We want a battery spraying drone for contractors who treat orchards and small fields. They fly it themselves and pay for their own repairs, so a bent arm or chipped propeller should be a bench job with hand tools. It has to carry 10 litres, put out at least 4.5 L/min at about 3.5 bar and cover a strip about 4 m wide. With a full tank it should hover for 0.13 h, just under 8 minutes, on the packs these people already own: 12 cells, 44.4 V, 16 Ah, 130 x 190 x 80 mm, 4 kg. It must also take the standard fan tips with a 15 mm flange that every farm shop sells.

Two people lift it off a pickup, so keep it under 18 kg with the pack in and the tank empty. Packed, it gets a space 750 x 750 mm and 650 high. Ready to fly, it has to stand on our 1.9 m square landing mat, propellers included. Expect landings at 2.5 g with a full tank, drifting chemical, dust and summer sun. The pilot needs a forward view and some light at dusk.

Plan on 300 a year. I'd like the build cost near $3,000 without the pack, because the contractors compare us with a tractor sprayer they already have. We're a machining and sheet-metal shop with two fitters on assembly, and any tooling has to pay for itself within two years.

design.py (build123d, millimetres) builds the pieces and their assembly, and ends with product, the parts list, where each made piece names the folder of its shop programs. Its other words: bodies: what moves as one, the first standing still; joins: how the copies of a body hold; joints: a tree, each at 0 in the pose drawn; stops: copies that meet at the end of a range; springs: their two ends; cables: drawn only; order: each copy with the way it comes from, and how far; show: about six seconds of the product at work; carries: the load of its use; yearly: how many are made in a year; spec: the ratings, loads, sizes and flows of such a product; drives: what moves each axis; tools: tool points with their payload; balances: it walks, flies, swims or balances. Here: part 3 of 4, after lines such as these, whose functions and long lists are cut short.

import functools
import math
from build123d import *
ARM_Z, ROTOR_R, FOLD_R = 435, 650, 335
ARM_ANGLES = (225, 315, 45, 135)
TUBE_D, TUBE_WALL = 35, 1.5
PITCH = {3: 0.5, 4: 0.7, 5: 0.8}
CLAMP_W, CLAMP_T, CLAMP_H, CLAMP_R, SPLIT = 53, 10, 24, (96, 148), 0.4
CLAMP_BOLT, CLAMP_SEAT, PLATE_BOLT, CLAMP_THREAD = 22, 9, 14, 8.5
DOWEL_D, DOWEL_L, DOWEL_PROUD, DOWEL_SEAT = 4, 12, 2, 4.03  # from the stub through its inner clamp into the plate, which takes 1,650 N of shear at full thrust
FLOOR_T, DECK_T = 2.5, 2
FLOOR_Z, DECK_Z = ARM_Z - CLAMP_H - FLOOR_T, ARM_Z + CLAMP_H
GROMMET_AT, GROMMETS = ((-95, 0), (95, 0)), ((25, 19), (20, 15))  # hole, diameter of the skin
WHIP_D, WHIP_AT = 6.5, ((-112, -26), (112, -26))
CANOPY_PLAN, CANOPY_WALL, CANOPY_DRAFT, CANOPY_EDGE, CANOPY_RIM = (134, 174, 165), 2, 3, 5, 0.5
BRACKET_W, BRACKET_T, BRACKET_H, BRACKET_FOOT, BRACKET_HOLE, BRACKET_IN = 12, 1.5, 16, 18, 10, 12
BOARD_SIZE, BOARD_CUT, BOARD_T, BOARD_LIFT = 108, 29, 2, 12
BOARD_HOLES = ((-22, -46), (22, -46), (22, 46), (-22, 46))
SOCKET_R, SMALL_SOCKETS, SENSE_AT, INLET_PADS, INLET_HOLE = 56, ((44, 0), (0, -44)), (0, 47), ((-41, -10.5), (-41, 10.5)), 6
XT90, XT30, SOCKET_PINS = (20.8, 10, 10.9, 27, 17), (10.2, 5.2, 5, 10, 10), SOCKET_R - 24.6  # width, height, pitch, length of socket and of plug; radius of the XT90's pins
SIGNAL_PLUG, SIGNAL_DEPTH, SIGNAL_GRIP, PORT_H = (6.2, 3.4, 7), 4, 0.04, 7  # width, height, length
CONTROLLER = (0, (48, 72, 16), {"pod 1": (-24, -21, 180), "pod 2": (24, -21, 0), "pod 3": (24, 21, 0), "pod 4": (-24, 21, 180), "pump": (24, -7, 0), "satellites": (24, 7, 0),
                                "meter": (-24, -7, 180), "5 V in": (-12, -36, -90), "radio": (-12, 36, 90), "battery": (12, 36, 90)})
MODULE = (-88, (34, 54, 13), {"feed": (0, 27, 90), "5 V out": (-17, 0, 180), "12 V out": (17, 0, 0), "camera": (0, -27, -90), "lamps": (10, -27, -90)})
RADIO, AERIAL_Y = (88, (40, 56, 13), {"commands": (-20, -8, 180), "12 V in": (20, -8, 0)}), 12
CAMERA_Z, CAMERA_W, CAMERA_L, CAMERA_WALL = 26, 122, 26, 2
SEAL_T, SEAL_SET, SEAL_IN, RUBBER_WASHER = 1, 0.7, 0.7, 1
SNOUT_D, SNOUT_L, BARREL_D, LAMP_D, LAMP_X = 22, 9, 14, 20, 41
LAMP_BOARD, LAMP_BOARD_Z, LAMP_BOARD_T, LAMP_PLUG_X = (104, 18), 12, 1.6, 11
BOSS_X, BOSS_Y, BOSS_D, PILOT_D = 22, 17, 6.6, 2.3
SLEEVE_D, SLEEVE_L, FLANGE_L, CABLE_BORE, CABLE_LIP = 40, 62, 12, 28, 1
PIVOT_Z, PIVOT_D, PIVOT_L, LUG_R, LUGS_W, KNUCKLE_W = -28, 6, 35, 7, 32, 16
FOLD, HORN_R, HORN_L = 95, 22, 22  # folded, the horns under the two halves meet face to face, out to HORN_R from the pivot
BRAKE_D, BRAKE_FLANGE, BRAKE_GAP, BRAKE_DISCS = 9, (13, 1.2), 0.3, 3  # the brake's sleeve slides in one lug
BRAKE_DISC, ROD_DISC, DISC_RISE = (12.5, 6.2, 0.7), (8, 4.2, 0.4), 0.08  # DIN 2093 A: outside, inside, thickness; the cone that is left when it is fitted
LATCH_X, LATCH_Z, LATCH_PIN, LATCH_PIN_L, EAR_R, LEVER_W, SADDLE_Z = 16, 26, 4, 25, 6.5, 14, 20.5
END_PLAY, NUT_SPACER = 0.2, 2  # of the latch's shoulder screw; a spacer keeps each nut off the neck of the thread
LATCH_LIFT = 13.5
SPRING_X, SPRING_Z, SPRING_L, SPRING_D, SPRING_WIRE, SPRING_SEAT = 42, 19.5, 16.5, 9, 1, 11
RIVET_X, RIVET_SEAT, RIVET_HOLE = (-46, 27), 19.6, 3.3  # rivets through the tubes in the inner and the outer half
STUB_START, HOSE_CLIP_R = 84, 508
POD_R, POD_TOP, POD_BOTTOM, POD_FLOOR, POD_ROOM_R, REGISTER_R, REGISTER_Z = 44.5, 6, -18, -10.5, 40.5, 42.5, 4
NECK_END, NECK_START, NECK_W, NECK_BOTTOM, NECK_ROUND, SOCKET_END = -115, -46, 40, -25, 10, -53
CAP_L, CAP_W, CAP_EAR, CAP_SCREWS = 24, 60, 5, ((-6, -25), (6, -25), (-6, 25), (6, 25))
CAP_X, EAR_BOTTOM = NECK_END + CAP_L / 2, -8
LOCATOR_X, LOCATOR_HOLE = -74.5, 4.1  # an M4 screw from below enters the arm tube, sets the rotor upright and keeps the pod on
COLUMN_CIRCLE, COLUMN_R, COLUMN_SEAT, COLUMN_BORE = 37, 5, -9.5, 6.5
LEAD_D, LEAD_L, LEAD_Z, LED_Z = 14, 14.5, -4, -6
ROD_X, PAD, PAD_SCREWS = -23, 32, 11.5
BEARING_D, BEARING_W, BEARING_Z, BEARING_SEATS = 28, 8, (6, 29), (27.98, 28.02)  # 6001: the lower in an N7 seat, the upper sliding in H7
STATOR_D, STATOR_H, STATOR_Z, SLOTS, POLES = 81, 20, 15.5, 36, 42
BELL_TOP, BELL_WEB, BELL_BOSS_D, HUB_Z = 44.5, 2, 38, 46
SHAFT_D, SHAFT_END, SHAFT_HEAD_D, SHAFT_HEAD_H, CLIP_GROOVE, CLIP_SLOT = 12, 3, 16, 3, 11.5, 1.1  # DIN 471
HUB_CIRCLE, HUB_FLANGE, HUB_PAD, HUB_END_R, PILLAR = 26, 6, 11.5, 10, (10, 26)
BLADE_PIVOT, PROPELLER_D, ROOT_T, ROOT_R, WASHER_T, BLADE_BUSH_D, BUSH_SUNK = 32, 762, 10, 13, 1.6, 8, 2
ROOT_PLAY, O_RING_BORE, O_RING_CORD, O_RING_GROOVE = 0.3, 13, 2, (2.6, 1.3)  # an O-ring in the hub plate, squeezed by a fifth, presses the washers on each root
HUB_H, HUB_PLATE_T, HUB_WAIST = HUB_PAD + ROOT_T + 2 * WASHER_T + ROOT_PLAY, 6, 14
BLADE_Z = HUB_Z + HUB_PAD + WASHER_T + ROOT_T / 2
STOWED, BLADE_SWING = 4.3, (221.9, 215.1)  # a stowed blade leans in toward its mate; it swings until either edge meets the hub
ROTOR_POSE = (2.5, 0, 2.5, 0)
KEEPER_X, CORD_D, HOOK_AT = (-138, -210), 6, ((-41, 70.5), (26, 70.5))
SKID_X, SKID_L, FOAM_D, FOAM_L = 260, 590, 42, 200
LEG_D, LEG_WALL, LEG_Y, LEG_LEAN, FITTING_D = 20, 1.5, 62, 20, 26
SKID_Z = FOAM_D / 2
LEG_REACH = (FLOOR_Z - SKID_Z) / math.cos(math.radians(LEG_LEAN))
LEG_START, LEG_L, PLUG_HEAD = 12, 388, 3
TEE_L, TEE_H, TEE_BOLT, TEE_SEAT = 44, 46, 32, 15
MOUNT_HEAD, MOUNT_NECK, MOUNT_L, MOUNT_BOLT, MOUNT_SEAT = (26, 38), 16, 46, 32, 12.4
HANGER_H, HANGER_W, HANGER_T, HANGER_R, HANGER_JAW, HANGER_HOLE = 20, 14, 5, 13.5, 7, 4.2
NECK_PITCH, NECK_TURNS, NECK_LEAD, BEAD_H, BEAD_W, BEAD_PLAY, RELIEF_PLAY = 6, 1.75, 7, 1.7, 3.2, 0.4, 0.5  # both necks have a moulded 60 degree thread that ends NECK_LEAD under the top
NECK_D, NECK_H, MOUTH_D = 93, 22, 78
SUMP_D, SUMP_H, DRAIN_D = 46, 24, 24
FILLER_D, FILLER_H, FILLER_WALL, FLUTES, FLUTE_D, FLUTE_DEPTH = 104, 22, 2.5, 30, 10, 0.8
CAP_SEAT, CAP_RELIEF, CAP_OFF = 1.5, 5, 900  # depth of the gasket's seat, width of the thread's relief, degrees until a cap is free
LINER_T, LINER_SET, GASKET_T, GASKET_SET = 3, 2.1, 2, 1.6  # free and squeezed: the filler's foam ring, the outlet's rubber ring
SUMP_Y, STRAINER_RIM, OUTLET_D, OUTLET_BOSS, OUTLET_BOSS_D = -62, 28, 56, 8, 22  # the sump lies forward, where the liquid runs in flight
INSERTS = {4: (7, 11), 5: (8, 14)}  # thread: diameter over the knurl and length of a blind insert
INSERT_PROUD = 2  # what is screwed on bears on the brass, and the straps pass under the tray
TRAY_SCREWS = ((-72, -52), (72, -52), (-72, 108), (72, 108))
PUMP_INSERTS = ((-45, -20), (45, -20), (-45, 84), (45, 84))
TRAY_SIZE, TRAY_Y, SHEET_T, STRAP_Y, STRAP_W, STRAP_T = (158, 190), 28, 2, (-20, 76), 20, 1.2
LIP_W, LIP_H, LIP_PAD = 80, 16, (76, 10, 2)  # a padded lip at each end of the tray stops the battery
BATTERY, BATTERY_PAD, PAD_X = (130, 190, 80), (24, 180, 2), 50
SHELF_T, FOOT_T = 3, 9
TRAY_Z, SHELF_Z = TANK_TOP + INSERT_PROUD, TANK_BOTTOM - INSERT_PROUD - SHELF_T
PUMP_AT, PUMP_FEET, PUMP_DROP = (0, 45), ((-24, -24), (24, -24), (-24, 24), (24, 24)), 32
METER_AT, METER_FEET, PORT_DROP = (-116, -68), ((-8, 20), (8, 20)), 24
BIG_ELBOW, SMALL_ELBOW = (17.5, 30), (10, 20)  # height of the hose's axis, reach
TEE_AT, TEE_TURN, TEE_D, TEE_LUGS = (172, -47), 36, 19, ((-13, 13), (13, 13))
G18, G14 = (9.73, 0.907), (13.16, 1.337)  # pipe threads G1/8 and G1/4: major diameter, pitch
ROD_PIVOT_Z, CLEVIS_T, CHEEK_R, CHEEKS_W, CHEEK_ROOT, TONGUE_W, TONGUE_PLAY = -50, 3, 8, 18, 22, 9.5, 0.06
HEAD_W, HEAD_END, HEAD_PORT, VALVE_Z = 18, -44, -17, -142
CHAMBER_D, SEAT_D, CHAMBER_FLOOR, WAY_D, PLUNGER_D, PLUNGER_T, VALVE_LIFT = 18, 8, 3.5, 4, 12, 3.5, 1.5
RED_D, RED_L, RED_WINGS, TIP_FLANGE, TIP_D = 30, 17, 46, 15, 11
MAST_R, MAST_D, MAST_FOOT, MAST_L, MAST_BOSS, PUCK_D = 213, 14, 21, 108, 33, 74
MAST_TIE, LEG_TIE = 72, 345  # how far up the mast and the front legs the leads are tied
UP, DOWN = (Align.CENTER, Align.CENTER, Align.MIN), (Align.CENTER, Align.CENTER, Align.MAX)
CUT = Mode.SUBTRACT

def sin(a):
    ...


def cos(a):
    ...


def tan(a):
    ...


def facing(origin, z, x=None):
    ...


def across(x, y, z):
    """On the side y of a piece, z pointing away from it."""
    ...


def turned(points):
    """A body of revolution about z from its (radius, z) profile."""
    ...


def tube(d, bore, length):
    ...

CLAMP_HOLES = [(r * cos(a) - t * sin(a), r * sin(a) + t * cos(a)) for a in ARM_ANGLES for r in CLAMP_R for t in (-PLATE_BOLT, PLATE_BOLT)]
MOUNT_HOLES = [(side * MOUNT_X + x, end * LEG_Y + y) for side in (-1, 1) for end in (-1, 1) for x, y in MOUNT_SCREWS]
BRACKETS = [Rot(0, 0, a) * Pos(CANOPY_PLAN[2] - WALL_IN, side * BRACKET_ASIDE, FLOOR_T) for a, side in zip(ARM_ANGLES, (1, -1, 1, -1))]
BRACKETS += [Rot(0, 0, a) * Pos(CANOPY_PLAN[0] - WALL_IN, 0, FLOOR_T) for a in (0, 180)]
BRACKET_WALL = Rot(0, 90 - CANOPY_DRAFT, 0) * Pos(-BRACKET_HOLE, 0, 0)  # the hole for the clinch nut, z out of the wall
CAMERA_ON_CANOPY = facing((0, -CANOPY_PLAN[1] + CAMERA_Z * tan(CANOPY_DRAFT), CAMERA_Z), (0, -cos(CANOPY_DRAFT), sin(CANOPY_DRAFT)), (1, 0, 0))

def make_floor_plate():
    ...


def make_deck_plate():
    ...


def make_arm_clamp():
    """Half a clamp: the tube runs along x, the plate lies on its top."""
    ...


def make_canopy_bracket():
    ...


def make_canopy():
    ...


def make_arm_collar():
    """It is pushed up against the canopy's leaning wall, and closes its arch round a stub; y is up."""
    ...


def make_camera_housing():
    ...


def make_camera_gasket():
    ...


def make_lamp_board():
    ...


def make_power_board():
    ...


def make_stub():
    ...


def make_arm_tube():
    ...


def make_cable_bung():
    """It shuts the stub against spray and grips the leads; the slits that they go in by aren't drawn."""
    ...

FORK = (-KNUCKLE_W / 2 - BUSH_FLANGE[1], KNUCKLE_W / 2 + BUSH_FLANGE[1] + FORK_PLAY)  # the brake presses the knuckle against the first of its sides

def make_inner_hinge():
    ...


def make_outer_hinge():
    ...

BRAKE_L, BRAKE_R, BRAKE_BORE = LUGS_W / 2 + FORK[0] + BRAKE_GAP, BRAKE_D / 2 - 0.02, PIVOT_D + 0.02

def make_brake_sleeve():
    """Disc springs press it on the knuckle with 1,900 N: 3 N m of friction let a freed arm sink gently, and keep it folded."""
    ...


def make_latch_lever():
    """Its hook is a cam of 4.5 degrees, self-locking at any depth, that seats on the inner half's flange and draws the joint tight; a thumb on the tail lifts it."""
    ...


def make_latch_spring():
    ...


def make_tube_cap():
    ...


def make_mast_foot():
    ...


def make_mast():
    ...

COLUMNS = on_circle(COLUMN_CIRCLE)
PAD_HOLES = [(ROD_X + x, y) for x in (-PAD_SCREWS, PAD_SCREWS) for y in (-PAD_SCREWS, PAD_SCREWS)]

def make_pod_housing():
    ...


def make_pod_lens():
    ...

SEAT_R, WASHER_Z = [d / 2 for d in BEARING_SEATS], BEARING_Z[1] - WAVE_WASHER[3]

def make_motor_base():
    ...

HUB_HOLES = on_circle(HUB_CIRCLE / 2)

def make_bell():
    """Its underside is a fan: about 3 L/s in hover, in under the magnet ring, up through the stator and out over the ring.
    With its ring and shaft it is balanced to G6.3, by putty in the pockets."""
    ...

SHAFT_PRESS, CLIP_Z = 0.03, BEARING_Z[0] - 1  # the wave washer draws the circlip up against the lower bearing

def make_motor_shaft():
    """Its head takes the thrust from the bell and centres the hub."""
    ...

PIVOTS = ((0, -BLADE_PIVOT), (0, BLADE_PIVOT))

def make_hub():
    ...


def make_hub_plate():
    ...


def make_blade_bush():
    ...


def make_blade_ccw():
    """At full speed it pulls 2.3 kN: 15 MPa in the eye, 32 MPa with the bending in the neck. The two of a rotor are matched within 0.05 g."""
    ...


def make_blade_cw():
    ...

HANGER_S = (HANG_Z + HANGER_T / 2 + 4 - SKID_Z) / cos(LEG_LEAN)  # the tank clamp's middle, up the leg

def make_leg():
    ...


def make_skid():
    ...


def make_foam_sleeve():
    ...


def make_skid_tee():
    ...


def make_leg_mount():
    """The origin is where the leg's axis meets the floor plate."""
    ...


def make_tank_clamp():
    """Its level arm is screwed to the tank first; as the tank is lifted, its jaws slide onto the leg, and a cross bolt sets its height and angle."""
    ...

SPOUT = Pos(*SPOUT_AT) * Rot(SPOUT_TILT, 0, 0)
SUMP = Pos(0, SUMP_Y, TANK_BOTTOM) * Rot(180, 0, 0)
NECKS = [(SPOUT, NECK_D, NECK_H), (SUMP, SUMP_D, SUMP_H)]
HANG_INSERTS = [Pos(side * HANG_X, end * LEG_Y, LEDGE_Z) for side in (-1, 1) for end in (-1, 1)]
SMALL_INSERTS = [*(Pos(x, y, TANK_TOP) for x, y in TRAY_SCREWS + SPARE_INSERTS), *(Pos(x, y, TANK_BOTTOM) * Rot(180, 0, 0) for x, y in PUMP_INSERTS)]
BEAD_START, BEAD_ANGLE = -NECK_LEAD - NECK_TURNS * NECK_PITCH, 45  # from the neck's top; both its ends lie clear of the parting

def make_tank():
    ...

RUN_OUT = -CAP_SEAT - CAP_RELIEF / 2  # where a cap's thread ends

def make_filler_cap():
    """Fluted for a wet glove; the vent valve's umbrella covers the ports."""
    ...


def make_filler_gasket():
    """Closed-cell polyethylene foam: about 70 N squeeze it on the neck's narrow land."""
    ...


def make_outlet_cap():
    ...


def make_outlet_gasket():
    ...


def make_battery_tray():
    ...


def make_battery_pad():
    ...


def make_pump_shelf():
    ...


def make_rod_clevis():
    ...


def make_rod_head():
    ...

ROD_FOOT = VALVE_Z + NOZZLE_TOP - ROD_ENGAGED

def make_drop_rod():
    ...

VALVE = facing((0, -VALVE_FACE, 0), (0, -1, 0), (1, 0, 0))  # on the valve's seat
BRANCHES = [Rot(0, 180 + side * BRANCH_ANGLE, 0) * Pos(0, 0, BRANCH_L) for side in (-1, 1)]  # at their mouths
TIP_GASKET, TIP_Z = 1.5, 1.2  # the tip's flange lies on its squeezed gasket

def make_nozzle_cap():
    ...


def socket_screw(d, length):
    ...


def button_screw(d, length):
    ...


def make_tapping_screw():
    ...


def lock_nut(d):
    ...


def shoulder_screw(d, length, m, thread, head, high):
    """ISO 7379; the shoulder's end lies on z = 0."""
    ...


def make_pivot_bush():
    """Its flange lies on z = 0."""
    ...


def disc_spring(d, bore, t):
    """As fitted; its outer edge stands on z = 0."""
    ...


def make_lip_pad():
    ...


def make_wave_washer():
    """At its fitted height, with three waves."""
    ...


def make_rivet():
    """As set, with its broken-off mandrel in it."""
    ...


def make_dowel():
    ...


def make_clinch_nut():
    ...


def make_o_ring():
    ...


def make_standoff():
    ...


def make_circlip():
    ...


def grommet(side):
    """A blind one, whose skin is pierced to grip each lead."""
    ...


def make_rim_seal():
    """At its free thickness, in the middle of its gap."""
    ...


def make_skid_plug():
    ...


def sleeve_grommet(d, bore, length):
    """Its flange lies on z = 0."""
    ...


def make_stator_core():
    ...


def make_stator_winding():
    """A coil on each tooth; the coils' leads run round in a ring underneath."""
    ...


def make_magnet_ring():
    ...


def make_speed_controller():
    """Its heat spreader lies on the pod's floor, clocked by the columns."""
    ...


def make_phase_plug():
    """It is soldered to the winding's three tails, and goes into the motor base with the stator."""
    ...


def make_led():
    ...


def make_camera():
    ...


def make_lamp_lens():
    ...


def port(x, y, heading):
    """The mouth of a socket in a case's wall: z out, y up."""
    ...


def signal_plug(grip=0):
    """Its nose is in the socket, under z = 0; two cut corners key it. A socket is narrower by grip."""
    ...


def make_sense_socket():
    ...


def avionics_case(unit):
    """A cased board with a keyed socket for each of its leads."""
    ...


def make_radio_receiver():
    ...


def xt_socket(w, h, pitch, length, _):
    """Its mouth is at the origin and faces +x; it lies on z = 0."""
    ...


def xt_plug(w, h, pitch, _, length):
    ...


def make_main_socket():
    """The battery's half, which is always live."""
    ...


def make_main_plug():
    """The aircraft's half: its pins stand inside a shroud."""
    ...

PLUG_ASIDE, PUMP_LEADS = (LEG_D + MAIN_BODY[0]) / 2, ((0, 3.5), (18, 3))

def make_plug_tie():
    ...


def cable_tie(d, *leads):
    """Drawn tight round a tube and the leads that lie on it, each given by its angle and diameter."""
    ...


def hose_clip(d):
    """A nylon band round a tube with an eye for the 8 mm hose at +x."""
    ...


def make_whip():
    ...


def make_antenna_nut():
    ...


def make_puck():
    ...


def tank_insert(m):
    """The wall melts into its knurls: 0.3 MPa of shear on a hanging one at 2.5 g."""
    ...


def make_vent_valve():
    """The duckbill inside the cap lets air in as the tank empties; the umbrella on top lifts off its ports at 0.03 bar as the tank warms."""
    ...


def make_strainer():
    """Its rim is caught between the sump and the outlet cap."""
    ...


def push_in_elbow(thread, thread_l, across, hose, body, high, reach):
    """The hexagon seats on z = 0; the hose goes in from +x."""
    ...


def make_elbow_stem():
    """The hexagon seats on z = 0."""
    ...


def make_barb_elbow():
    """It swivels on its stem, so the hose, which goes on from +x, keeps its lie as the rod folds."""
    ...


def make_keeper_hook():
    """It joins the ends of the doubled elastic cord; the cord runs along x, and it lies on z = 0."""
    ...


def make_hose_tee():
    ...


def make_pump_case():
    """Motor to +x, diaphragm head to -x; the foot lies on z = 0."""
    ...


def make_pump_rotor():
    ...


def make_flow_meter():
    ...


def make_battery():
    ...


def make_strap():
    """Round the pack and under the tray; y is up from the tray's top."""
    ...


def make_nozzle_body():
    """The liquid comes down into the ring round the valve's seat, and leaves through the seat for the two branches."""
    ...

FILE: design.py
def make_valve_plunger():
    """The moving middle of the valve's diaphragm; its rim and its spring aren't drawn."""
    with BuildPart() as plunger:
        Cylinder(PLUNGER_D / 2, PLUNGER_T, align=UP)
    return plunger.part


def make_fan_tip():
    """A key in its slot holds the fan across the line of flight while the cap is tightened."""
    with BuildPart() as tip:
        add(turned([(3.5, 0), (TIP_FLANGE / 2, 0), (TIP_FLANGE / 2, 2), (TIP_D / 2, 2), (TIP_D / 2, 7), (4, 9), (0.9, 9), (0.9, 7), (3.5, 4)]))
        with Locations((0, 0, 9)):
            Box(TIP_D, 1.4, 1.6, align=DOWN, mode=CUT)
    return tip.part


# ======== Where each copy stands
ARMS = [Pos(0, 0, ARM_Z) * Rot(0, 0, a) for a in ARM_ANGLES]
FOLDS = [arm * Pos(FOLD_R, 0, 0) for arm in ARMS]
PODS = [arm * Pos(ROTOR_R, 0, 0) for arm in ARMS]
ROTORS = [pod * Rot(0, 0, a) for pod, a in zip(PODS, ROTOR_POSE)]
RODS = [pod * Pos(ROD_X, 0, ROD_PIVOT_Z) for pod in PODS[2:]]
NOZZLES = [rod * Pos(0, 0, VALVE_Z) * Rot(0, 0, -a) for rod, a in zip(RODS, ARM_ANGLES[2:])]  # both fans lie across the line of flight
LEGS = [facing((side * SKID_X, end * LEG_Y, SKID_Z), (-side * sin(LEG_LEAN), 0, cos(LEG_LEAN)), (side * cos(LEG_LEAN), 0, sin(LEG_LEAN))) for side in (-1, 1) for end in (-1, 1)]
SKIDS = [facing((side * SKID_X, 0, SKID_Z), (0, 1, 0), (side * cos(LEG_LEAN), 0, sin(LEG_LEAN))) for side in (-1, 1)]
FLOOR, FLIP = Pos(0, 0, FLOOR_Z), Rot(180, 0, 0)
CAMERA = FLOOR * CAMERA_ON_CANOPY * Pos(0, 0, SEAL_SET)
BOARD = FLOOR * Pos(0, 0, FLOOR_T + BOARD_LIFT)
MAST = ARMS[2] * Pos(MAST_R, 0, 0)
SHELF = Pos(0, 0, SHELF_Z)
PUMP, METER = SHELF * Pos(*PUMP_AT), SHELF * Pos(*METER_AT)
FILLER, OUTLET = (at * Pos(0, 0, height + gap) * Rot(0, 0, BEAD_ANGLE + 360 * (gap + RUN_OUT - BEAD_START) / NECK_PITCH)  # screwed down onto their gaskets
                  for (at, _, height), gap in zip(NECKS, (LINER_SET, GASKET_SET)))
MAIN_PLUG, TEE = LEGS[1] * Pos(0, 0, 332), Pos(*TEE_AT, SHELF_Z + SHELF_T + TEE_D / 2) * Rot(0, 0, TEE_TURN)
ALONG_X = facing((0, 0, 0), (1, 0, 0), (0, 1, 0))
BLADE_SEATS = [Pos(x, y, BLADE_Z) * Rot(0, 0, 180 + math.copysign(STOWED, y)) for x, y in PIVOTS]
DECK_TOP = DECK_Z + DECK_T


def each(frames, *places):
    return [frame * place for frame in frames for place in places or [Location()]]


def at_z(spots, z, turn=Location()):
    return [Pos(x, y, z) * turn for x, y in spots]


CLAMPS = each(ARMS, *(Pos(r, 0, 0) * turn for turn in (FLIP, Location()) for r in CLAMP_R))
BRAKES, PIVOT_ENDS = each(FOLDS, across(0, -FORK[0], PIVOT_Z)), each(FOLDS, across(0, -LUGS_W / 2, PIVOT_Z))
BRAKE_TOP = BRAKE_L + BRAKE_FLANGE[1]
LATCH_ENDS = each(FOLDS, across(LATCH_X, (LATCH_PIN_L + END_PLAY) / 2, LATCH_Z))
ROD_ELBOWS = each(RODS, across(0, -HEAD_W / 2 - 1, HEAD_PORT) * Rot(0, 0, 180))
HANGER_BOLTS = [leg * across(0, out * HANGER_R, HANGER_S) for leg, out in zip(LEGS, (1, -1, -1, 1))]  # their heads face fore and aft
CAMERA_FIXINGS = each([CAMERA], *at_z(((-BOSS_X, BOSS_Y), (BOSS_X, BOSS_Y)), -CANOPY_WALL - SEAL_SET, FLIP))
POWER_SOCKETS = [BOARD * Rot(0, 0, a) * Pos(SOCKET_R, 0, BOARD_T) for a in ARM_ANGLES]
SMALL = [BOARD * Pos(x, y, BOARD_T + XT30[3]) * Rot(0, 0, a) * Rot(0, -90, 0) * Pos(0, 0, -XT30[1] / 2) for (x, y), a in zip(SMALL_SOCKETS, (0, -90))]
SENSE = BOARD * Pos(*SENSE_AT, BOARD_T + SIGNAL_DEPTH + 0.5)
PORTS = {name: Pos(0, y, DECK_TOP) * port(*at) for y, _, sockets in (CONTROLLER, MODULE, RADIO) for name, at in sockets.items()}
AT = {
    "Floor plate": [FLOOR],
    "Deck plate": [Pos(0, 0, DECK_Z)],
    "Arm clamp": CLAMPS,
    "Clamp screw": each(CLAMPS, Pos(0, -CLAMP_BOLT, CLAMP_SEAT)),
    "Stub dowel": each(CLAMPS[::2], Pos(0, 0, CLAMP_H + DOWEL_PROUD - DOWEL_L)),
    "Floor screw, thread lock": at_z(CLAMP_HOLES, FLOOR_Z, FLIP),
    "Deck screw, thread lock": at_z(CLAMP_HOLES, DECK_TOP),
    "Canopy": [FLOOR],
    "Canopy bracket": each([FLOOR], *BRACKETS),
    "Clinch nut": each(each([FLOOR], *BRACKETS), Pos(-BRACKET_IN, 0, BRACKET_T), BRACKET_WALL * Pos(0, 0, -BRACKET_T) * FLIP),
    "Bracket screw, thread lock": [FLOOR * at * Pos(-BRACKET_IN, 0, -FLOOR_T) * FLIP for at in BRACKETS],
    "Canopy washer": [FLOOR * at * BRACKET_WALL for at in BRACKETS],
    "Canopy screw": [FLOOR * at * BRACKET_WALL * Pos(0, 0, CANOPY_WALL + RUBBER_WASHER) for at in BRACKETS],
    "Arm collar": each(ARMS, facing((CANOPY_PLAN[2] - (ARM_Z - FLOOR_Z) * tan(CANOPY_DRAFT), 0, 0), (cos(CANOPY_DRAFT), 0, sin(CANOPY_DRAFT)), (0, 1, 0))),
    "Rim seal": [FLOOR],
    "Battery grommet": at_z(GROMMET_AT[:1], FLOOR_Z + FLOOR_T),
    "Grommet": at_z(GROMMET_AT[1:], FLOOR_Z + FLOOR_T),
    "Whip antenna": at_z(WHIP_AT, FLOOR_Z),
    "Antenna nut": at_z(WHIP_AT, FLOOR_Z + FLOOR_T),
    "Standoff": at_z(BOARD_HOLES, FLOOR_Z + FLOOR_T),
    "Standoff screw": at_z(BOARD_HOLES, FLOOR_Z, FLIP),
    "Power board": [BOARD],
    "Board screw": each([BOARD], *at_z(BOARD_HOLES, BOARD_T)),
    "Pod socket": POWER_SOCKETS,
    "Pod plug": POWER_SOCKETS,
    "Small socket": SMALL,
    "Small plug": SMALL,
    "Sense socket": [SENSE],
    "Flight controller": [Pos(0, CONTROLLER[0], DECK_TOP)],
    "Power module": [Pos(0, MODULE[0], DECK_TOP)],
    "Radio receiver": [Pos(0, RADIO[0], DECK_TOP)],
    "Signal plug": [*PORTS.values(), SENSE],
    "Camera gasket": [CAMERA * Pos(0, 0, -(SEAL_T + SEAL_SET) / 2)],
    "Camera housing": [CAMERA],
    "Camera": [CAMERA * Pos(0, 0, CAMERA_L + SNOUT_L - 14)],
    "Lamp lens": each([CAMERA], Pos(-LAMP_X, 0, CAMERA_L), Pos(LAMP_X, 0, CAMERA_L)),
    "Lamp board": [CAMERA * Pos(0, 0, LAMP_BOARD_Z)],
    "Camera washer": CAMERA_FIXINGS,
    "Camera screw": [*each([CAMERA], *at_z(((-BOSS_X, 0), (BOSS_X, 0)), LAMP_BOARD_Z, FLIP)), *each(CAMERA_FIXINGS, Pos(0, 0, RUBBER_WASHER))],
    "Stub": each(FOLDS, facing((-FLANGE_L, 0, 0), (-1, 0, 0), (0, 0, 1))),
    "Cable bung": each(FOLDS, Pos(-FLANGE_L, 0, 0) * ALONG_X),
    "Inner hinge": FOLDS,
    "Outer hinge": FOLDS,
    "Inner rivet": each(FOLDS, across(RIVET_X[0], -RIVET_SEAT, 0), across(RIVET_X[0], RIVET_SEAT, 0)),

    "Outer rivet": each(FOLDS, across(RIVET_X[1], -RIVET_SEAT, 0), across(RIVET_X[1], RIVET_SEAT, 0)),
    "Pivot bush": each(FOLDS, *(across(0, side * KNUCKLE_W / 2, PIVOT_Z) for side in (-1, 1))),
    "Brake sleeve": BRAKES,
    "Brake spring": each(BRAKES, *(Pos(0, 0, BRAKE_TOP + k * BRAKE_DISC[2]) for k in range(BRAKE_DISCS))),
    "Pivot bolt": each(BRAKES, Pos(0, 0, BRAKE_TOP + BRAKE_DISCS * BRAKE_DISC[2] + DISC_RISE - PIVOT_L)),
    "Pivot spacer": PIVOT_ENDS,
    "Pivot nut": each(PIVOT_ENDS, Pos(0, 0, NUT_SPACER)),
    "Latch lever": FOLDS,
    "Latch spring": each(FOLDS, Pos(SPRING_X, 0, SPRING_Z)),
    "Latch bolt": each(LATCH_ENDS, FLIP),
    "Latch spacer": LATCH_ENDS,
    "Latch nut": each(LATCH_ENDS, Pos(0, 0, NUT_SPACER)),
    "Arm tube": each(FOLDS, facing((FLANGE_L, 0, 0), (1, 0, 0), (0, 0, 1))),
    "Pod housing": PODS,
    "Tube cap": [*each(PODS, Pos(CAP_X, 0, 0)), MAST * FLIP],
    "Cap screw": each(PODS, *(Pos(CAP_X + x, y, SPLIT + CAP_EAR) for x, y in CAP_SCREWS)),
    "Locating screw, thread lock": each(PODS, Pos(LOCATOR_X, 0, NECK_BOTTOM) * FLIP),
    "Speed controller": PODS,
    "Status lamp": each(PODS, Pos(POD_ROOM_R - 1.15, 0, LED_Z) * ALONG_X),
    "Pod lens": PODS,
    "Lead grommet": each(PODS, facing((SOCKET_END, 0, LEAD_Z), (-1, 0, 0))),
    "Motor base": PODS,
    "Motor screw, thread lock": each(PODS, *at_z(COLUMNS, COLUMN_SEAT, FLIP)),
    "Stator core": PODS,
    "Stator winding": PODS,
    "Phase plug": PODS,
    "Wave washer": each(PODS, Pos(0, 0, WASHER_Z)),
    "Bearing outer ring": each(PODS, *(Pos(0, 0, z) for z in BEARING_Z)),
    "Bearing inner ring": each(PODS, *(Pos(0, 0, z) for z in BEARING_Z)),
    "Motor shaft": ROTORS,
    "Circlip": each(ROTORS, Pos(0, 0, CLIP_Z)),
    "Bell": ROTORS,
    "Magnet ring": ROTORS,
    "Hub": each(ROTORS, Pos(0, 0, HUB_Z)),
    "Hub screw, thread lock": each(ROTORS, *at_z(HUB_HOLES, HUB_Z + HUB_FLANGE)),
    "Blade bush": each(ROTORS, *at_z(PIVOTS, HUB_Z + HUB_PAD - BUSH_SUNK)),
    "Blade washer": each(ROTORS, *at_z(PIVOTS, HUB_Z + HUB_PAD), *at_z(PIVOTS, BLADE_Z + ROOT_T / 2)),
    "Blade CCW": each(ROTORS[0::2], *BLADE_SEATS),
    "Blade CW": each(ROTORS[1::2], *BLADE_SEATS),
    "Blade O-ring": each(ROTORS, *at_z(PIVOTS, HUB_Z + HUB_H + (O_RING_GROOVE[1] - ROOT_PLAY) / 2)),
    "Hub plate": each(ROTORS, Pos(0, 0, HUB_Z + HUB_H)),
    "Blade bolt, thread lock": each(ROTORS, *at_z(PIVOTS, HUB_Z + HUB_H + HUB_PLATE_T)),
    "Keeper hook": [pod * Pos(KEEPER_X[k % 2], *HOOK_AT[k % 2]) * Rot(0, 0, 90) for k, pod in enumerate(PODS)],
    "Mast foot": [MAST],
    "Mast screw": each([MAST * FLIP], *at_z(CAP_SCREWS, SPLIT + CAP_EAR)),
    "Mast": [MAST * Pos(0, 0, MAST_FOOT)],
    "Antenna puck": [MAST * Pos(0, 0, MAST_FOOT + MAST_L)],
    "Leg mount": each(LEGS, Pos(0, 0, LEG_REACH)),
    "Mount screw, thread lock": at_z(MOUNT_HOLES, FLOOR_Z + FLOOR_T),
    "Leg": each(LEGS, Pos(0, 0, LEG_START)),
    "Leg bolt": each(LEGS, Pos(MOUNT_SEAT, 0, LEG_REACH - MOUNT_BOLT) * ALONG_X),
    "Skid bolt": each(LEGS, *(Pos(TEE_SEAT, 0, z) * ALONG_X for z in (TEE_BOLT, 0))),
    "Leg nut": each(LEGS, Pos(-MOUNT_SEAT, 0, LEG_REACH - MOUNT_BOLT) * ALONG_X * FLIP, *(Pos(-TEE_SEAT, 0, z) * ALONG_X * FLIP for z in (TEE_BOLT, 0))),
    "Skid tee": LEGS,
    "Skid": SKIDS,
    "Skid plug": each(SKIDS, *(turn * Pos(0, 0, SKID_L / 2 - PLUG_HEAD) for turn in (FLIP, Location()))),
    "Foam sleeve": each(SKIDS, *(turn * Pos(0, 0, SKID_L / 2 - FOAM_L) for turn in (FLIP, Location()))),
    "Tank clamp": each(LEGS, Pos(0, 0, HANGER_S)),
    "Tank clamp screw": HANGER_BOLTS,
    "Tank clamp nut": each(HANGER_BOLTS, Pos(0, 0, -2 * HANGER_R) * FLIP),
    "Tank screw": [at * Pos(0, 0, INSERT_PROUD + HANGER_T) for at in HANG_INSERTS],
    "Tank": [Location()],
    "Tank insert": SMALL_INSERTS,
    "Hanging insert": HANG_INSERTS,
    "Filler cap": [FILLER],
    "Filler gasket": [SPOUT * Pos(0, 0, NECK_H - (LINER_T - LINER_SET) / 2)],
    "Vent valve": [FILLER],
    "Strainer": [SUMP * Pos(0, 0, SUMP_H)],
    "Outlet cap": [OUTLET],
    "Outlet gasket": [SUMP * Pos(0, 0, SUMP_H - (GASKET_T - GASKET_SET) / 2)],
    "Outlet elbow": [SUMP * Pos(0, 0, SUMP_H + GASKET_SET + FILLER_WALL + OUTLET_BOSS) * Rot(0, 0, 180)],
    "Battery tray": [Pos(0, 0, TRAY_Z)],
    "Tray screw": at_z(TRAY_SCREWS, TRAY_Z + SHEET_T),
    "Battery pad": at_z(((-PAD_X, TRAY_Y), (PAD_X, TRAY_Y)), TRAY_Z + SHEET_T),
    "Lip pad": [facing((0, TRAY_Y + end * (TRAY_SIZE[1] / 2 + SHEET_T), TRAY_Z + LIP_H - 1 - LIP_PAD[1] / 2), (0, -end, 0), (1, 0, 0)) for end in (-1, 1)],
    "Battery": [Pos(0, TRAY_Y, TRAY_Z + SHEET_T + BATTERY_PAD[2])],
    "Battery strap": [Pos(0, y, TRAY_Z + SHEET_T) * Rot(90, 0, 0) for y in STRAP_Y],
    "Main socket": [MAIN_PLUG * Pos(PLUG_ASIDE, 0, 0)],
    "Main plug": [MAIN_PLUG * Pos(PLUG_ASIDE, 0, 0)],
    "Plug tie": [MAIN_PLUG * Pos(0, 0, 10)],
    "Pump shelf": [SHELF],
    "Shelf screw": at_z(PUMP_INSERTS, SHELF_Z, FLIP),
    "Pump case": [PUMP],
    "Pump rotor": [PUMP],
    "Flow meter": [METER],
    "Pump screw": [*each([PUMP], *at_z(PUMP_FEET, SHELF_T)), *each([METER], *at_z(METER_FEET, SHELF_T))],
    "Hose tee": [TEE],
    "Tee screw": each([TEE], *at_z(TEE_LUGS, TEE_D / 2 - 2)),
    "Tee nut": each([TEE], *at_z(TEE_LUGS, -TEE_D / 2 - SHELF_T, FLIP)),
    "Leg hose clip": each(LEGS[1::2], Pos(0, 0, 215) * Rot(0, 0, -90)),
    "Arm hose clip": each(ARMS[2:], Pos(HOSE_CLIP_R, 0, 0) * ALONG_X * Rot(0, 0, -90)),
    "Pump lead tie": [LEGS[2] * Pos(0, 0, LEG_TIE) * Rot(0, 0, 90)],
    "Meter lead tie": [LEGS[0] * Pos(0, 0, LEG_TIE) * Rot(0, 0, -90) * FLIP],
    "Mast tie": [MAST * Pos(0, 0, MAST_TIE) * Rot(0, 0, -37)],
    "Rod clevis": RODS,
    "Clevis screw": each(PODS[2:], *at_z(PAD_HOLES, POD_BOTTOM - CLEVIS_T, FLIP)),
    "Rod bolt": each(RODS, across(0, -CHEEKS_W / 2, 0)),
    "Rod spring": each(RODS, *(across(0, CHEEKS_W / 2 + k * ROD_DISC[2], 0) for k in range(2))),
    "Rod nut": each(RODS, across(0, CHEEKS_W / 2 + 2 * ROD_DISC[2] + DISC_RISE, 0)),
    "Rod head": RODS,
    "Elbow stem": ROD_ELBOWS,
    "Rod elbow": ROD_ELBOWS,
    "Drop rod": each(RODS, Pos(0, 0, ROD_FOOT)),
    "Nozzle body": NOZZLES,
    "Valve plunger": each(NOZZLES, VALVE),
    "Tip gasket": each(NOZZLES, *(at * Pos(0, 0, (TIP_Z - TIP_GASKET) / 2) for at in BRANCHES)),
    "Fan tip": each(NOZZLES, *(at * Pos(0, 0, TIP_Z) for at in BRANCHES)),
    "Nozzle cap": each(NOZZLES, *BRANCHES),
}


def copies(name, piece):
    return [at * piece for at in AT[name]]


if __name__ == "__main__":
    assembly = Compound(children=[
        *copies("Floor plate", make_floor_plate()),  # Floor plate
        *copies("Deck plate", make_deck_plate()),  # Deck plate
        *copies("Arm clamp", make_arm_clamp()),  # Arm clamp
        *copies("Clamp screw", socket_screw(3, 16)),  # Clamp screw
        *copies("Stub dowel", make_dowel()),  # Stub dowel
        *copies("Floor screw, thread lock", socket_screw(3, 8)),  # Floor screw, thread lock
        *copies("Deck screw, thread lock", socket_screw(3, 8)),  # Deck screw, thread lock
        *copies("Canopy", make_canopy()),  # Canopy
        *copies("Canopy bracket", make_canopy_bracket()),  # Canopy bracket
        *copies("Clinch nut", make_clinch_nut()),  # Clinch nut
        *copies("Bracket screw, thread lock", button_screw(3, 6)),  # Bracket screw, thread lock
        *copies("Canopy washer", tube(7, 3.1, RUBBER_WASHER)),  # Canopy washer
        *copies("Canopy screw", button_screw(3, 6)),  # Canopy screw
        *copies("Arm collar", make_arm_collar()),  # Arm collar
        *copies("Rim seal", make_rim_seal()),  # Rim seal
        *copies("Battery grommet", grommet(0)),  # Battery grommet
        *copies("Grommet", grommet(1)),  # Grommet
        *copies("Whip antenna", make_whip()),  # Whip antenna
        *copies("Antenna nut", make_antenna_nut()),  # Antenna nut
        *copies("Standoff", make_standoff()),  # Standoff
        *copies("Standoff screw", button_screw(3, 8)),  # Standoff screw
        *copies("Power board", make_power_board()),  # Power board
        *copies("Board screw", button_screw(3, 6)),  # Board screw
        *copies("Pod socket", xt_socket(*XT90)),  # Pod socket
        *copies("Pod plug", xt_plug(*XT90)),  # Pod plug
        *copies("Small socket", xt_socket(*XT30)),  # Small socket
        *copies("Small plug", xt_plug(*XT30)),  # Small plug
        *copies("Sense socket", make_sense_socket()),  # Sense socket
        *copies("Flight controller", avionics_case(CONTROLLER)),  # Flight controller
        *copies("Power module", avionics_case(MODULE)),  # Power module
        *copies("Radio receiver", make_radio_receiver()),  # Radio receiver
        *copies("Signal plug", signal_plug()),  # Signal plug
        *copies("Camera gasket", make_camera_gasket()),  # Camera gasket
        *copies("Camera housing", make_camera_housing()),  # Camera housing
        *copies("Camera", make_camera()),  # Camera
        *copies("Lamp lens", make_lamp_lens()),  # Lamp lens
        *copies("Lamp board", make_lamp_board()),  # Lamp board
        *copies("Camera washer", tube(7, 3.1, RUBBER_WASHER)),  # Camera washer
        *copies("Camera screw", make_tapping_screw()),  # Camera screw
        *copies("Stub", make_stub()),  # Stub
        *copies("Cable bung", make_cable_bung()),  # Cable bung
        *copies("Inner hinge", make_inner_hinge()),  # Inner hinge
        *copies("Outer hinge", make_outer_hinge()),  # Outer hinge
        *copies("Inner rivet", make_rivet()),  # Inner rivet
        *copies("Outer rivet", make_rivet()),  # Outer rivet
        *copies("Pivot bush", make_pivot_bush()),  # Pivot bush
        *copies("Brake sleeve", make_brake_sleeve()),  # Brake sleeve
        *copies("Brake spring", disc_spring(*BRAKE_DISC)),  # Brake spring
        *copies("Pivot bolt", shoulder_screw(PIVOT_D, PIVOT_L, 5, 9.5, 10, 4.5)),  # Pivot bolt
        *copies("Pivot spacer", tube(10, 5.2, NUT_SPACER)),  # Pivot spacer
        *copies("Pivot nut", lock_nut(5)),  # Pivot nut
        *copies("Latch lever", make_latch_lever()),  # Latch lever
        *copies("Latch spring", make_latch_spring()),  # Latch spring
        *copies("Latch bolt", shoulder_screw(LATCH_PIN, LATCH_PIN_L, 3, 7, 7, 3)),  # Latch bolt
        *copies("Latch spacer", tube(6, 3.2, NUT_SPACER)),  # Latch spacer
        *copies("Latch nut", lock_nut(3)),  # Latch nut
        *copies("Arm tube", make_arm_tube()),  # Arm tube
        *copies("Pod housing", make_pod_housing()),  # Pod housing
        *copies("Tube cap", make_tube_cap()),  # Tube cap
        *copies("Cap screw", socket_screw(3, 12)),  # Cap screw
        *copies("Locating screw, thread lock", button_screw(4, 10)),  # Locating screw, thread lock
        *copies("Speed controller", make_speed_controller()),  # Speed controller
        *copies("Status lamp", make_led()),  # Status lamp
        *copies("Pod lens", make_pod_lens()),  # Pod lens
        *copies("Lead grommet", sleeve_grommet(LEAD_D, 12.2, 13)),  # Lead grommet
        *copies("Motor base", make_motor_base()),  # Motor base
        *copies("Motor screw, thread lock", socket_screw(3, 20)),  # Motor screw, thread lock
        *copies("Stator core", make_stator_core()),  # Stator core
        *copies("Stator winding", make_stator_winding()),  # Stator winding
        *copies("Phase plug", make_phase_plug()),  # Phase plug
        *copies("Wave washer", make_wave_washer()),  # Wave washer
        *copies("Bearing outer ring", tube(BEARING_D, 17.2, BEARING_W)),  # Bearing outer ring
        *copies("Bearing inner ring", tube(17.1, SHAFT_D, BEARING_W)),  # Bearing inner ring
        *copies("Motor shaft", make_motor_shaft()),  # Motor shaft
        *copies("Circlip", make_circlip()),  # Circlip
        *copies("Bell", make_bell()),  # Bell
        *copies("Magnet ring", make_magnet_ring()),  # Magnet ring
        *copies("Hub", make_hub()),  # Hub
        *copies("Hub screw, thread lock", socket_screw(3, 12)),  # Hub screw, thread lock
        *copies("Blade bush", make_blade_bush()),  # Blade bush
        *copies("Blade washer", tube(20, 8.4, WASHER_T)),  # Blade washer
        *copies("Blade CCW", make_blade_ccw()),  # Blade CCW
        *copies("Blade CW", make_blade_cw()),  # Blade CW
        *copies("Blade O-ring", make_o_ring()),  # Blade O-ring
        *copies("Hub plate", make_hub_plate()),  # Hub plate
        *copies("Blade bolt, thread lock", button_screw(5, 30)),  # Blade bolt, thread lock
        *copies("Keeper hook", make_keeper_hook()),  # Keeper hook
        *copies("Mast foot", make_mast_foot()),  # Mast foot
        *copies("Mast screw", socket_screw(3, 10)),  # Mast screw
        *copies("Mast", make_mast()),  # Mast
        *copies("Antenna puck", make_puck()),  # Antenna puck
        *copies("Leg mount", make_leg_mount()),  # Leg mount
        *copies("Mount screw, thread lock", socket_screw(3, 8)),  # Mount screw, thread lock
        *copies("Leg", make_leg()),  # Leg
        *copies("Leg bolt", socket_screw(3, 30)),  # Leg bolt
        *copies("Skid bolt", socket_screw(3, 35)),  # Skid bolt
        *copies("Leg nut", lock_nut(3)),  # Leg nut
        *copies("Skid tee", make_skid_tee()),  # Skid tee
        *copies("Skid", make_skid()),  # Skid
        *copies("Skid plug", make_skid_plug()),  # Skid plug
        *copies("Foam sleeve", make_foam_sleeve()),  # Foam sleeve
        *copies("Tank clamp", make_tank_clamp()),  # Tank clamp
        *copies("Tank clamp screw", socket_screw(4, 35)),  # Tank clamp screw
        *copies("Tank clamp nut", lock_nut(4)),  # Tank clamp nut
        *copies("Tank screw", button_screw(5, 16)),  # Tank screw
        *copies("Tank", make_tank()),  # Tank
        *copies("Tank insert", tank_insert(4)),  # Tank insert
        *copies("Hanging insert", tank_insert(5)),  # Hanging insert
        *copies("Filler cap", make_filler_cap()),  # Filler cap
        *copies("Filler gasket", make_filler_gasket()),  # Filler gasket
        *copies("Vent valve", make_vent_valve()),  # Vent valve
        *copies("Strainer", make_strainer()),  # Strainer
        *copies("Outlet cap", make_outlet_cap()),  # Outlet cap
        *copies("Outlet gasket", make_outlet_gasket()),  # Outlet gasket
        *copies("Outlet elbow", push_in_elbow(G14[0], 7, 16, 12, 21, *BIG_ELBOW)),  # Outlet elbow
        *copies("Battery tray", make_battery_tray()),  # Battery tray
        *copies("Tray screw", button_screw(4, 10)),  # Tray screw
        *copies("Battery pad", make_battery_pad()),  # Battery pad
        *copies("Lip pad", make_lip_pad()),  # Lip pad
        *copies("Battery", make_battery()),  # Battery
        *copies("Battery strap", make_strap()),  # Battery strap
        *copies("Main socket", make_main_socket()),  # Main socket
        *copies("Main plug", make_main_plug()),  # Main plug
        *copies("Plug tie", make_plug_tie()),  # Plug tie
        *copies("Pump shelf", make_pump_shelf()),  # Pump shelf
        *copies("Shelf screw", button_screw(4, 10)),  # Shelf screw
        *copies("Pump case", make_pump_case()),  # Pump case
        *copies("Pump rotor", make_pump_rotor()),  # Pump rotor
        *copies("Flow meter", make_flow_meter()),  # Flow meter
        *copies("Pump screw", button_screw(3, 10)),  # Pump screw
        *copies("Hose tee", make_hose_tee()),  # Hose tee
        *copies("Tee screw", socket_screw(3, 25)),  # Tee screw
        *copies("Tee nut", lock_nut(3)),  # Tee nut
        *copies("Leg hose clip", hose_clip(LEG_D)),  # Leg hose clip
        *copies("Arm hose clip", hose_clip(TUBE_D)),  # Arm hose clip
        *copies("Pump lead tie", cable_tie(LEG_D, *PUMP_LEADS)),  # Pump lead tie
        *copies("Meter lead tie", cable_tie(LEG_D, (0, 3))),  # Meter lead tie
        *copies("Mast tie", cable_tie(MAST_D, (0, 3.5))),  # Mast tie
        *copies("Rod clevis", make_rod_clevis()),  # Rod clevis
        *copies("Clevis screw", socket_screw(3, 10)),  # Clevis screw
        *copies("Rod bolt", socket_screw(4, 25)),  # Rod bolt
        *copies("Rod spring", disc_spring(*ROD_DISC)),  # Rod spring
        *copies("Rod nut", lock_nut(4)),  # Rod nut
        *copies("Rod head", make_rod_head()),  # Rod head
        *copies("Elbow stem", make_elbow_stem()),  # Elbow stem
        *copies("Rod elbow", make_barb_elbow()),  # Rod elbow
        *copies("Drop rod", make_drop_rod()),  # Drop rod
        *copies("Nozzle body", make_nozzle_body()),  # Nozzle body
        *copies("Valve plunger", make_valve_plunger()),  # Valve plunger
        *copies("Tip gasket", tube(15.5, 9, TIP_GASKET)),  # Tip gasket
        *copies("Fan tip", make_fan_tip()),  # Fan tip
        *copies("Nozzle cap", make_nozzle_cap()),  # Nozzle cap
    ])


# ======== The product
ALUMINIUM, SHEET, STAINLESS, ANODISED = "aluminium 6061-T6", "aluminium 5052-H32", "stainless steel 304", "#1f2128 anodised aluminium"
HARD_SHEET, ACETAL, TANK_WHITE = "aluminium 7075-T6", "acetal (POM)", "#e4e4f0 plastic"
MOTOR = "frameless brushless outrunner motor 8120, 100 KV, 36 slots, 42 poles, 48 V, 3.4 N m, sensorless"
PUMP_UNIT = "diaphragm pump with brushless motor and driver, 48 V 60 W, 5 L/min"
NOZZLE = "twin nozzle body with diaphragm drip valve, G1/4 inlet, 11/16-16 outlets, PP and FKM, opens at 0.5 bar, 10 bar"
SWIVEL = "swivel elbow with hose nut, G1/8 to 8 x 6 tube, 10 bar"
FOUR, REAR, KEEPER_OFF = (1, 2, 3, 4), (1, 2), 130
STOWED_RODS = [f"{joint} {k}" for joint in ("drop rod", "swivel") for k in (3, 4)]


def made(folder, material, finish, **more):
    return {"folder": folder, "material": material, "finish": finish, **more}


def bought(name, material, finish, grams, **more):
    return {"bought": name, "material": material, "finish": finish, "grams": grams, **more}


def stainless(name):
    return {"bought": name, "material": "stainless steel", "finish": "stainless steel"}


def thread(male, d, pitch, start, end):
    return {"male": male, "d": d, "pitch": pitch, "from": start, "to": end}


def tapped(spots):
    return [thread(False, 3, PITCH[3], (x, y, 0), (x, y, 1 - FOOT_T)) for x, y in spots]


def blind_insert(m, grams):
    d, length = INSERTS[m]
    return bought(f"heat-set insert M{m}, closed end, knurled, {d} x {length}", "brass", "nickel", grams,
                  threads=[thread(False, m, PITCH[m], (0, 0, INSERT_PROUD), (0, 0, INSERT_PROUD + 2 - length))])


def spot(frame, x=0, y=0, z=0):
    return [round(v, 3) for v in (frame * Pos(x, y, z)).position]


def way(frame, x=0, y=0, z=1):
    return [round(v, 5) for v in (frame * Pos(x, y, z)).position - frame.position]


def of(k, *names, among=4):
    """The copies of these pieces that belong to the k-th arm, leg or rod."""
    return [f"{name}-{i + 1}" for name in names for n in [len(AT[name]) // among] for i in range((k - 1) * n, k * n)]


def every(*names):
    return of(1, *names, among=1)


def blades(k):
    return of((k + 1) // 2, "Blade CCW" if k % 2 else "Blade CW", among=2)


def place(copy):
    name, _, number = copy.rpartition("-")
    return AT[name][int(number) - 1]


def put(names, come=(0, 0, 1), travel=70):
    """Steps for these copies, each coming from that way in its own frame; those that come the same way share a step."""
    steps = {}
    for name in names:
        steps.setdefault(tuple(way(place(name), *come)), []).append(name)
    return [{"put": these, "from": list(there), "travel": travel} for there, these in steps.items()]


def first(name):
    return [{"put": [name]}]


def group(name, steps, frame, come, travel):
    return [{"group": name, "steps": steps}, {"put": ["@" + name], "from": way(frame, *come), "travel": travel}]


def screwed(steps, neck):
    return [*steps[:-1], {**steps[-1], "lead": NECK_PITCH, "at": spot(neck)}]


def in_place(names, how):
    return [{"put": names, "in_place": how}]


BELOW, OUTWARD = (0, 0, -1), (1, 0, 0)


def pod_steps(k):
    pod = PODS[k - 1]
    rings = list(zip(of(k, "Bearing outer ring"), of(k, "Bearing inner ring")))
    rotor = [*first(f"Bell-{k}"), *put(of(k, "Motor shaft")), *put(of(k, "Magnet ring"), BELOW), *put(rings[1], BELOW)]  # each bearing is pressed by the ring that is tight
    motor = [*first(f"Motor base-{k}"), *put(rings[0], BELOW, 20), *put(of(k, "Wave washer")), *put(of(k, "Phase plug")), *put(of(k, "Stator core", "Stator winding")),
             *group(f"rotor {k}", rotor, pod, (0, 0, 1), 60), *put(of(k, "Circlip"), BELOW, 10)]
    lamp = [{"put": of(k, "Status lamp"), "path": [way(pod, -12, 0, 0), way(pod, 0, 0, 40)]}]
    return [*first(f"Pod housing-{k}"), *lamp, *put(of(k, "Lead grommet"), travel=80), *put(of(k, "Pod lens"), OUTWARD), *put(of(k, "Speed controller")),
            *group(f"motor {k}", motor, pod, (0, 0, 1), 40), *put(of(k, "Motor screw, thread lock"))]


def stub_steps(k):
    steps = [*first(f"Inner hinge-{k}"), *put(of(k, "Stub")), *put(of(k, "Inner rivet")), *put(of(k, "Arm collar"), BELOW, 100),
             *put(of(k, "Arm clamp")), *put(of(k, "Stub dowel")), *put(of(k, "Clamp screw"))]
    return group(f"stub {k}", steps, ARMS[k - 1], (0, 0, 1), 70)


def arm_steps(k):
    """The pod's two plugs pass the arm tube, the fold and the stub; the bung then closes round their leads."""
    arm = ARMS[k - 1]
    steps = [*first(f"Outer hinge-{k}"), *put(of(k, "Pivot bush")), *put(of(k, "Arm tube")), *put(of(k, "Outer rivet")),
             *group(f"pod {k}", pod_steps(k), arm, OUTWARD, 80), *put(of(k, "Locating screw, thread lock")), *put([f"Tube cap-{k}"]), *put(of(k, "Cap screw"))]
    discs = [step for name in of(k, "Brake spring") for step in put([name])]
    return [*put(of(k, "Cable bung"), travel=20), *group(f"arm {k}", steps, arm, OUTWARD, 30), *put(of(k, "Brake sleeve")), *discs, *put(of(k, "Pivot bolt")),
            *put(of(k, "Pivot spacer")), *put(of(k, "Pivot nut")),
            *put(of(k, "Latch spring")), *put(of(k, "Latch lever")), *put(of(k, "Latch bolt")), *put(of(k, "Latch spacer")), *put(of(k, "Latch nut"))]


def propeller_steps(k):
    washers = of(k, "Blade washer")
    lower, upper = blades(k) if k % 2 else blades(k)[::-1]
    return [*put(of(k, "Hub")), *put(of(k, "Hub screw, thread lock")), *put(of(k, "Blade bush")), *put(washers[:2]), *put([lower]), *put([upper]),
            *put(washers[2:]), *put(of(k, "Blade O-ring")), *put(of(k, "Hub plate")), *put(of(k, "Blade bolt, thread lock"))]


def gear_steps(side):
    def mine(*names):
        return of(side, *names, among=2)

    steps = [*first(f"Skid-{side}")]
    for tee, end in zip(mine("Skid tee"), (-1, 1)):
        steps += [{"put": [tee], "from": [0, end, 0], "travel": 270}]
    steps += [*put(mine("Skid plug")), *put(mine("Foam sleeve"), travel=210), *put(mine("Leg"))]
    return [*group(f"landing gear {side}", steps, LEGS[2 * side - 1], BELOW, 50), *put(mine("Leg bolt", "Skid bolt", "Leg nut"), travel=40)]


def tank_steps():
    pump = [*first("Pump shelf-1"), *put(every("Pump case", "Pump rotor"), BELOW), *put(every("Flow meter"), BELOW), *put(every("Pump screw")),
            *put(every("Hose tee")), *put(every("Tee screw", "Tee nut"))]
    filler = [*first("Filler cap-1"), *put(every("Vent valve"), travel=15), *put(every("Filler gasket"), BELOW)]
    steps = [*first("Tank-1"), *put(every("Tank insert", "Hanging insert")), *put(every("Battery tray")), *put(every("Tray screw")), *put(every("Battery pad", "Lip pad")),
             *({"put": [name], "from": [0, 0, 1], "travel": 30} for name in every("Tank clamp")), *put(every("Tank screw")), *group("pump", pump, SHELF, BELOW, 30), *put(every("Shelf screw")),
             *put(every("Strainer")), *put(every("Outlet gasket")), *screwed(put(every("Outlet cap"), travel=24), SUMP), *put(every("Outlet elbow")),
             *screwed(group("filler cap", filler, SPOUT, (0, 0, 1), 24), SPOUT)]
    return [*group("tank", steps, Location(), BELOW, 330), *put(every("Tank clamp screw"), travel=40), *put(every("Tank clamp nut"), travel=20)]


def rod_steps(k):
    def mine(*names):
        return of(k, *names, among=2)

    steps = [{"put": mine("Nozzle body", "Valve plunger")}, *put(mine("Tip gasket")), *put(mine("Fan tip")), *put(mine("Nozzle cap")),
             *put(mine("Drop rod")), *put(mine("Rod head")), *put(mine("Elbow stem", "Rod elbow"))]
    discs = [step for name in mine("Rod spring") for step in put([name])]
    return [*put(mine("Rod clevis"), BELOW), *put(mine("Clevis screw")), *group(f"drop rod {k}", steps, RODS[k - 1], BELOW, 30), *put(mine("Rod bolt")), *discs, *put(mine("Rod nut"))]


def body_steps():
    brackets = [step for k, name in enumerate(every("Canopy bracket"), 1)
                for step in group(f"bracket {k}", [*first(name), *put(of(k, "Clinch nut", among=len(BRACKETS)), travel=3)], FLOOR, (0, 0, 1), 30)]
    board = [*first("Power board-1"), *put(every("Pod socket", "Sense socket")), *put(every("Small socket"), OUTWARD)]
    return [*first("Floor plate-1"), *put(every("Battery grommet", "Grommet"), travel=20), *put(every("Whip antenna"), BELOW), *put(every("Antenna nut")), *put(every("Rim seal")),
            *brackets, *put(every("Bracket screw, thread lock")),
            *put(every("Standoff")), *put(every("Standoff screw")),
            *group("power board", board, BOARD, (0, 0, 1), 30), *put(every("Board screw")), *put(every("Small plug"), OUTWARD, 10), *put(every("Signal plug")[-1:]),
            *(step for k in FOUR for step in stub_steps(k)), *put(every("Floor screw, thread lock")),
            *({"put": [name], "from": [0, 0, -1], "travel": 20} for name in every("Leg mount")), *put(every("Mount screw, thread lock")),
            *put(every("Deck plate")), *put(every("Deck screw, thread lock")), *put(every("Flight controller", "Power module", "Radio receiver"))]

def closing_steps():
    screws = every("Camera screw")
    camera = [*first("Camera housing-1"), *put(every("Camera"), BELOW), *put(every("Lamp lens")), *put(every("Lamp board"), BELOW), *put(screws[:2])]
    canopy = [*first("Canopy-1"), *put(every("Camera gasket")), *group("camera", camera, CAMERA, (0, 0, 1), 20), *put(every("Camera washer"), travel=20), *put(screws[2:], travel=20)]
    return [*put(every("Mast foot")), *put(["Tube cap-5"]), *put(every("Mast screw")), *put(every("Mast")), *put(every("Antenna puck")),
            *put(every("Pod plug"), OUTWARD, 10), *put(every("Signal plug")[:-1], travel=8),  # the pods' plugs are reached through the deck's windows
            *put(every("Canopy washer"), travel=15), *group("canopy", canopy, FLOOR, (0, 0, 1), 110), *put(every("Canopy screw"), travel=15)]


bodies, joints, stops, springs, drives, flows = {"frame": ["Floor plate-1"]}, [], [], [], [], []
for k, fold, pod, rotor in zip(FOUR, FOLDS, PODS, ROTORS):
    arm = f"arm {k}"
    bodies[arm] = of(k, "Outer hinge", "Outer rivet", "Pivot bush", "Latch spring", "Latch bolt", "Latch spacer", "Latch nut", "Arm tube", "Pod housing", "Tube cap", "Cap screw",
                     "Locating screw, thread lock", "Speed controller", "Status lamp", "Pod lens", "Lead grommet", "Motor base", "Motor screw, thread lock",
                     "Stator core", "Stator winding", "Phase plug", "Wave washer", "Bearing outer ring")
    bodies[f"latch {k}"] = of(k, "Latch lever")
    bodies[f"rotor {k}"] = of(k, "Bell", "Magnet ring", "Motor shaft", "Circlip", "Bearing inner ring", "Hub", "Hub screw, thread lock",
                              "Blade bush", "Blade washer", "Blade O-ring", "Hub plate", "Blade bolt, thread lock")
    bodies[f"keeper {k}"] = of(k, "Keeper hook")
    joints += [
        {"name": f"fold {k}", "type": "hinge", "on": "frame", "moves": arm, "at": spot(fold, 0, 0, PIVOT_Z), "axis": way(fold, 0, 1, 0), "range": [0, FOLD],
         "after": {f"latch {k}": LATCH_LIFT, **({f"drop rod {k}": 90, f"swivel {k}": 90} if k > 2 else {})}, "holds_by": of(k, "Latch lever", "Inner hinge")},
        {"name": f"latch {k}", "type": "hinge", "on": arm, "moves": f"latch {k}", "at": spot(fold, LATCH_X, 0, LATCH_Z), "axis": way(fold, 0, 1, 0), "range": [0, LATCH_LIFT]},
        {"name": f"keeper {k}", "type": "slide", "on": arm, "moves": f"keeper {k}", "at": spot(place(f"Keeper hook-{k}")), "axis": [0, 0, 1], "range": [0, KEEPER_OFF], "loose": True},
        {"name": f"rotor {k}", "type": "hinge", "on": arm, "moves": f"rotor {k}", "at": spot(pod, 0, 0, STATOR_Z + STATOR_H / 2), "axis": [0, 0, 1 if k % 2 else -1]}]
    stops += [{"joint": f"fold {k}", "at": end, "between": of(k, "Outer hinge", "Inner hinge")} for end in (0, FOLD)]
    stops += [{"joint": f"latch {k}", "at": end, "between": of(k, "Latch lever", half)} for end, half in ((0, "Inner hinge"), (LATCH_LIFT, "Outer hinge"))]
    springs += [{"copy": f"Latch spring-{k}", "from": [arm, spot(fold, SPRING_X, 0, SPRING_Z)], "to": [f"latch {k}", spot(fold, SPRING_X, 0, SPRING_Z + SPRING_L)]}]
    drives += [{"joint": f"rotor {k}", "by": of(k, "Stator core", "Magnet ring"), "rated": 3.4, "peak": 6, "speed": 28200}]  # 4,700 rpm on a full battery
    for blade, washer, (x, y), side in zip(blades(k), of(k, "Blade washer")[2:], PIVOTS, "ab"):
        bodies[f"blade {k}{side}"] = [blade]
        joints += [{"name": f"blade {k}{side}", "type": "hinge", "on": f"rotor {k}", "moves": f"blade {k}{side}", "at": spot(rotor, x, y, BLADE_Z), "axis": [0, 0, -math.copysign(1, y)],
                    "range": [0, BLADE_SWING[(k % 2 == 1) != (y < 0)]], "holds_by": [washer, blade]}]
for k, rod, nozzle in zip(REAR, RODS, NOZZLES):
    drop, valve, swivel, seat, elbow = f"drop rod {k + 2}", f"drip valve {k + 2}", f"swivel {k + 2}", nozzle * VALVE, place(f"Rod elbow-{k}")
    bodies[f"arm {k + 2}"] += of(k, "Rod clevis", "Clevis screw", "Rod spring", "Rod bolt", "Rod nut", "Arm hose clip", among=2)
    bodies[drop] = of(k, "Rod head", "Elbow stem", "Drop rod", "Nozzle body", "Tip gasket", "Fan tip", "Nozzle cap", among=2)
    bodies[valve], bodies[swivel] = [f"Valve plunger-{k}"], [f"Rod elbow-{k}"]
    joints += [
        {"name": drop, "type": "hinge", "on": f"arm {k + 2}", "moves": drop, "at": spot(rod), "axis": way(rod, 0, 1, 0), "range": [0, 90], "holds_by": [f"Rod clevis-{k}", f"Rod head-{k}"]},
        {"name": valve, "type": "slide", "on": drop, "moves": valve, "at": spot(seat), "axis": way(seat), "range": [0, VALVE_LIFT], "holds_by": "load"},
        {"name": swivel, "type": "hinge", "on": drop, "moves": swivel, "at": spot(elbow, 0, 0, 5), "axis": way(elbow), "holds_by": [f"Elbow stem-{k}", f"Rod elbow-{k}"]}]
    stops += [{"joint": drop, "at": end, "between": [f"Rod head-{k}", f"Rod clevis-{k}"]} for end in (0, 90)]
    stops += [{"joint": valve, "at": end, "between": [f"Valve plunger-{k}", f"Nozzle body-{k}"]} for end in (0, VALVE_LIFT)]
    flows += [{"of": "water", "bar": 3.5, "in": spot(elbow, SMALL_ELBOW[1] - 1, 0, SMALL_ELBOW[0]), "out": spot(nozzle * branch, 0, 0, TIP_Z + 8),
               "open": {valve: VALVE_LIFT}, "shut": {valve: 0}, "bore": 1.4} for branch in BRANCHES]
for cap, neck, parts, gasket in (("filler cap", SPOUT, ("Filler cap", "Vent valve", "Filler gasket"), "Filler gasket-1"), ("outlet cap", SUMP, ("Outlet cap", "Outlet elbow"), "Outlet gasket-1")):
    bodies[cap] = every(*parts)  # the suction hose is pulled out of its elbow before the outlet cap is turned
    joints += [{"name": cap, "type": "screw", "on": "frame", "moves": cap, "at": spot(neck), "axis": way(neck), "pitch": NECK_PITCH, "range": [0, CAP_OFF], "comes_out": True,
                "holds_by": [gasket, "Tank-1" if gasket in bodies[cap] else bodies[cap][0]]}]
bodies["pump rotor"] = ["Pump rotor-1"]
joints += [{"name": "pump", "type": "hinge", "on": "frame", "moves": "pump rotor", "at": spot(PUMP, 0, 0, -PUMP_DROP), "axis": [1, 0, 0]}]
drives += [{"joint": "pump", "by": ["Pump case-1", "Pump rotor-1"], "rated": 0.16, "peak": 0.4, "speed": 18000}]


def joined(name, host, how):
    """Each copy of a piece on the copy of its host that it belongs to."""
    return [[copy, f"{host}-{i * len(AT[host]) // len(AT[name]) + 1}", how] for i, copy in enumerate(every(name))]


SIGNAL_HOSTS = [*(name for name, unit in (("Flight controller-1", CONTROLLER), ("Power module-1", MODULE), ("Radio receiver-1", RADIO)) for _ in unit[2]), "Sense socket-1"]
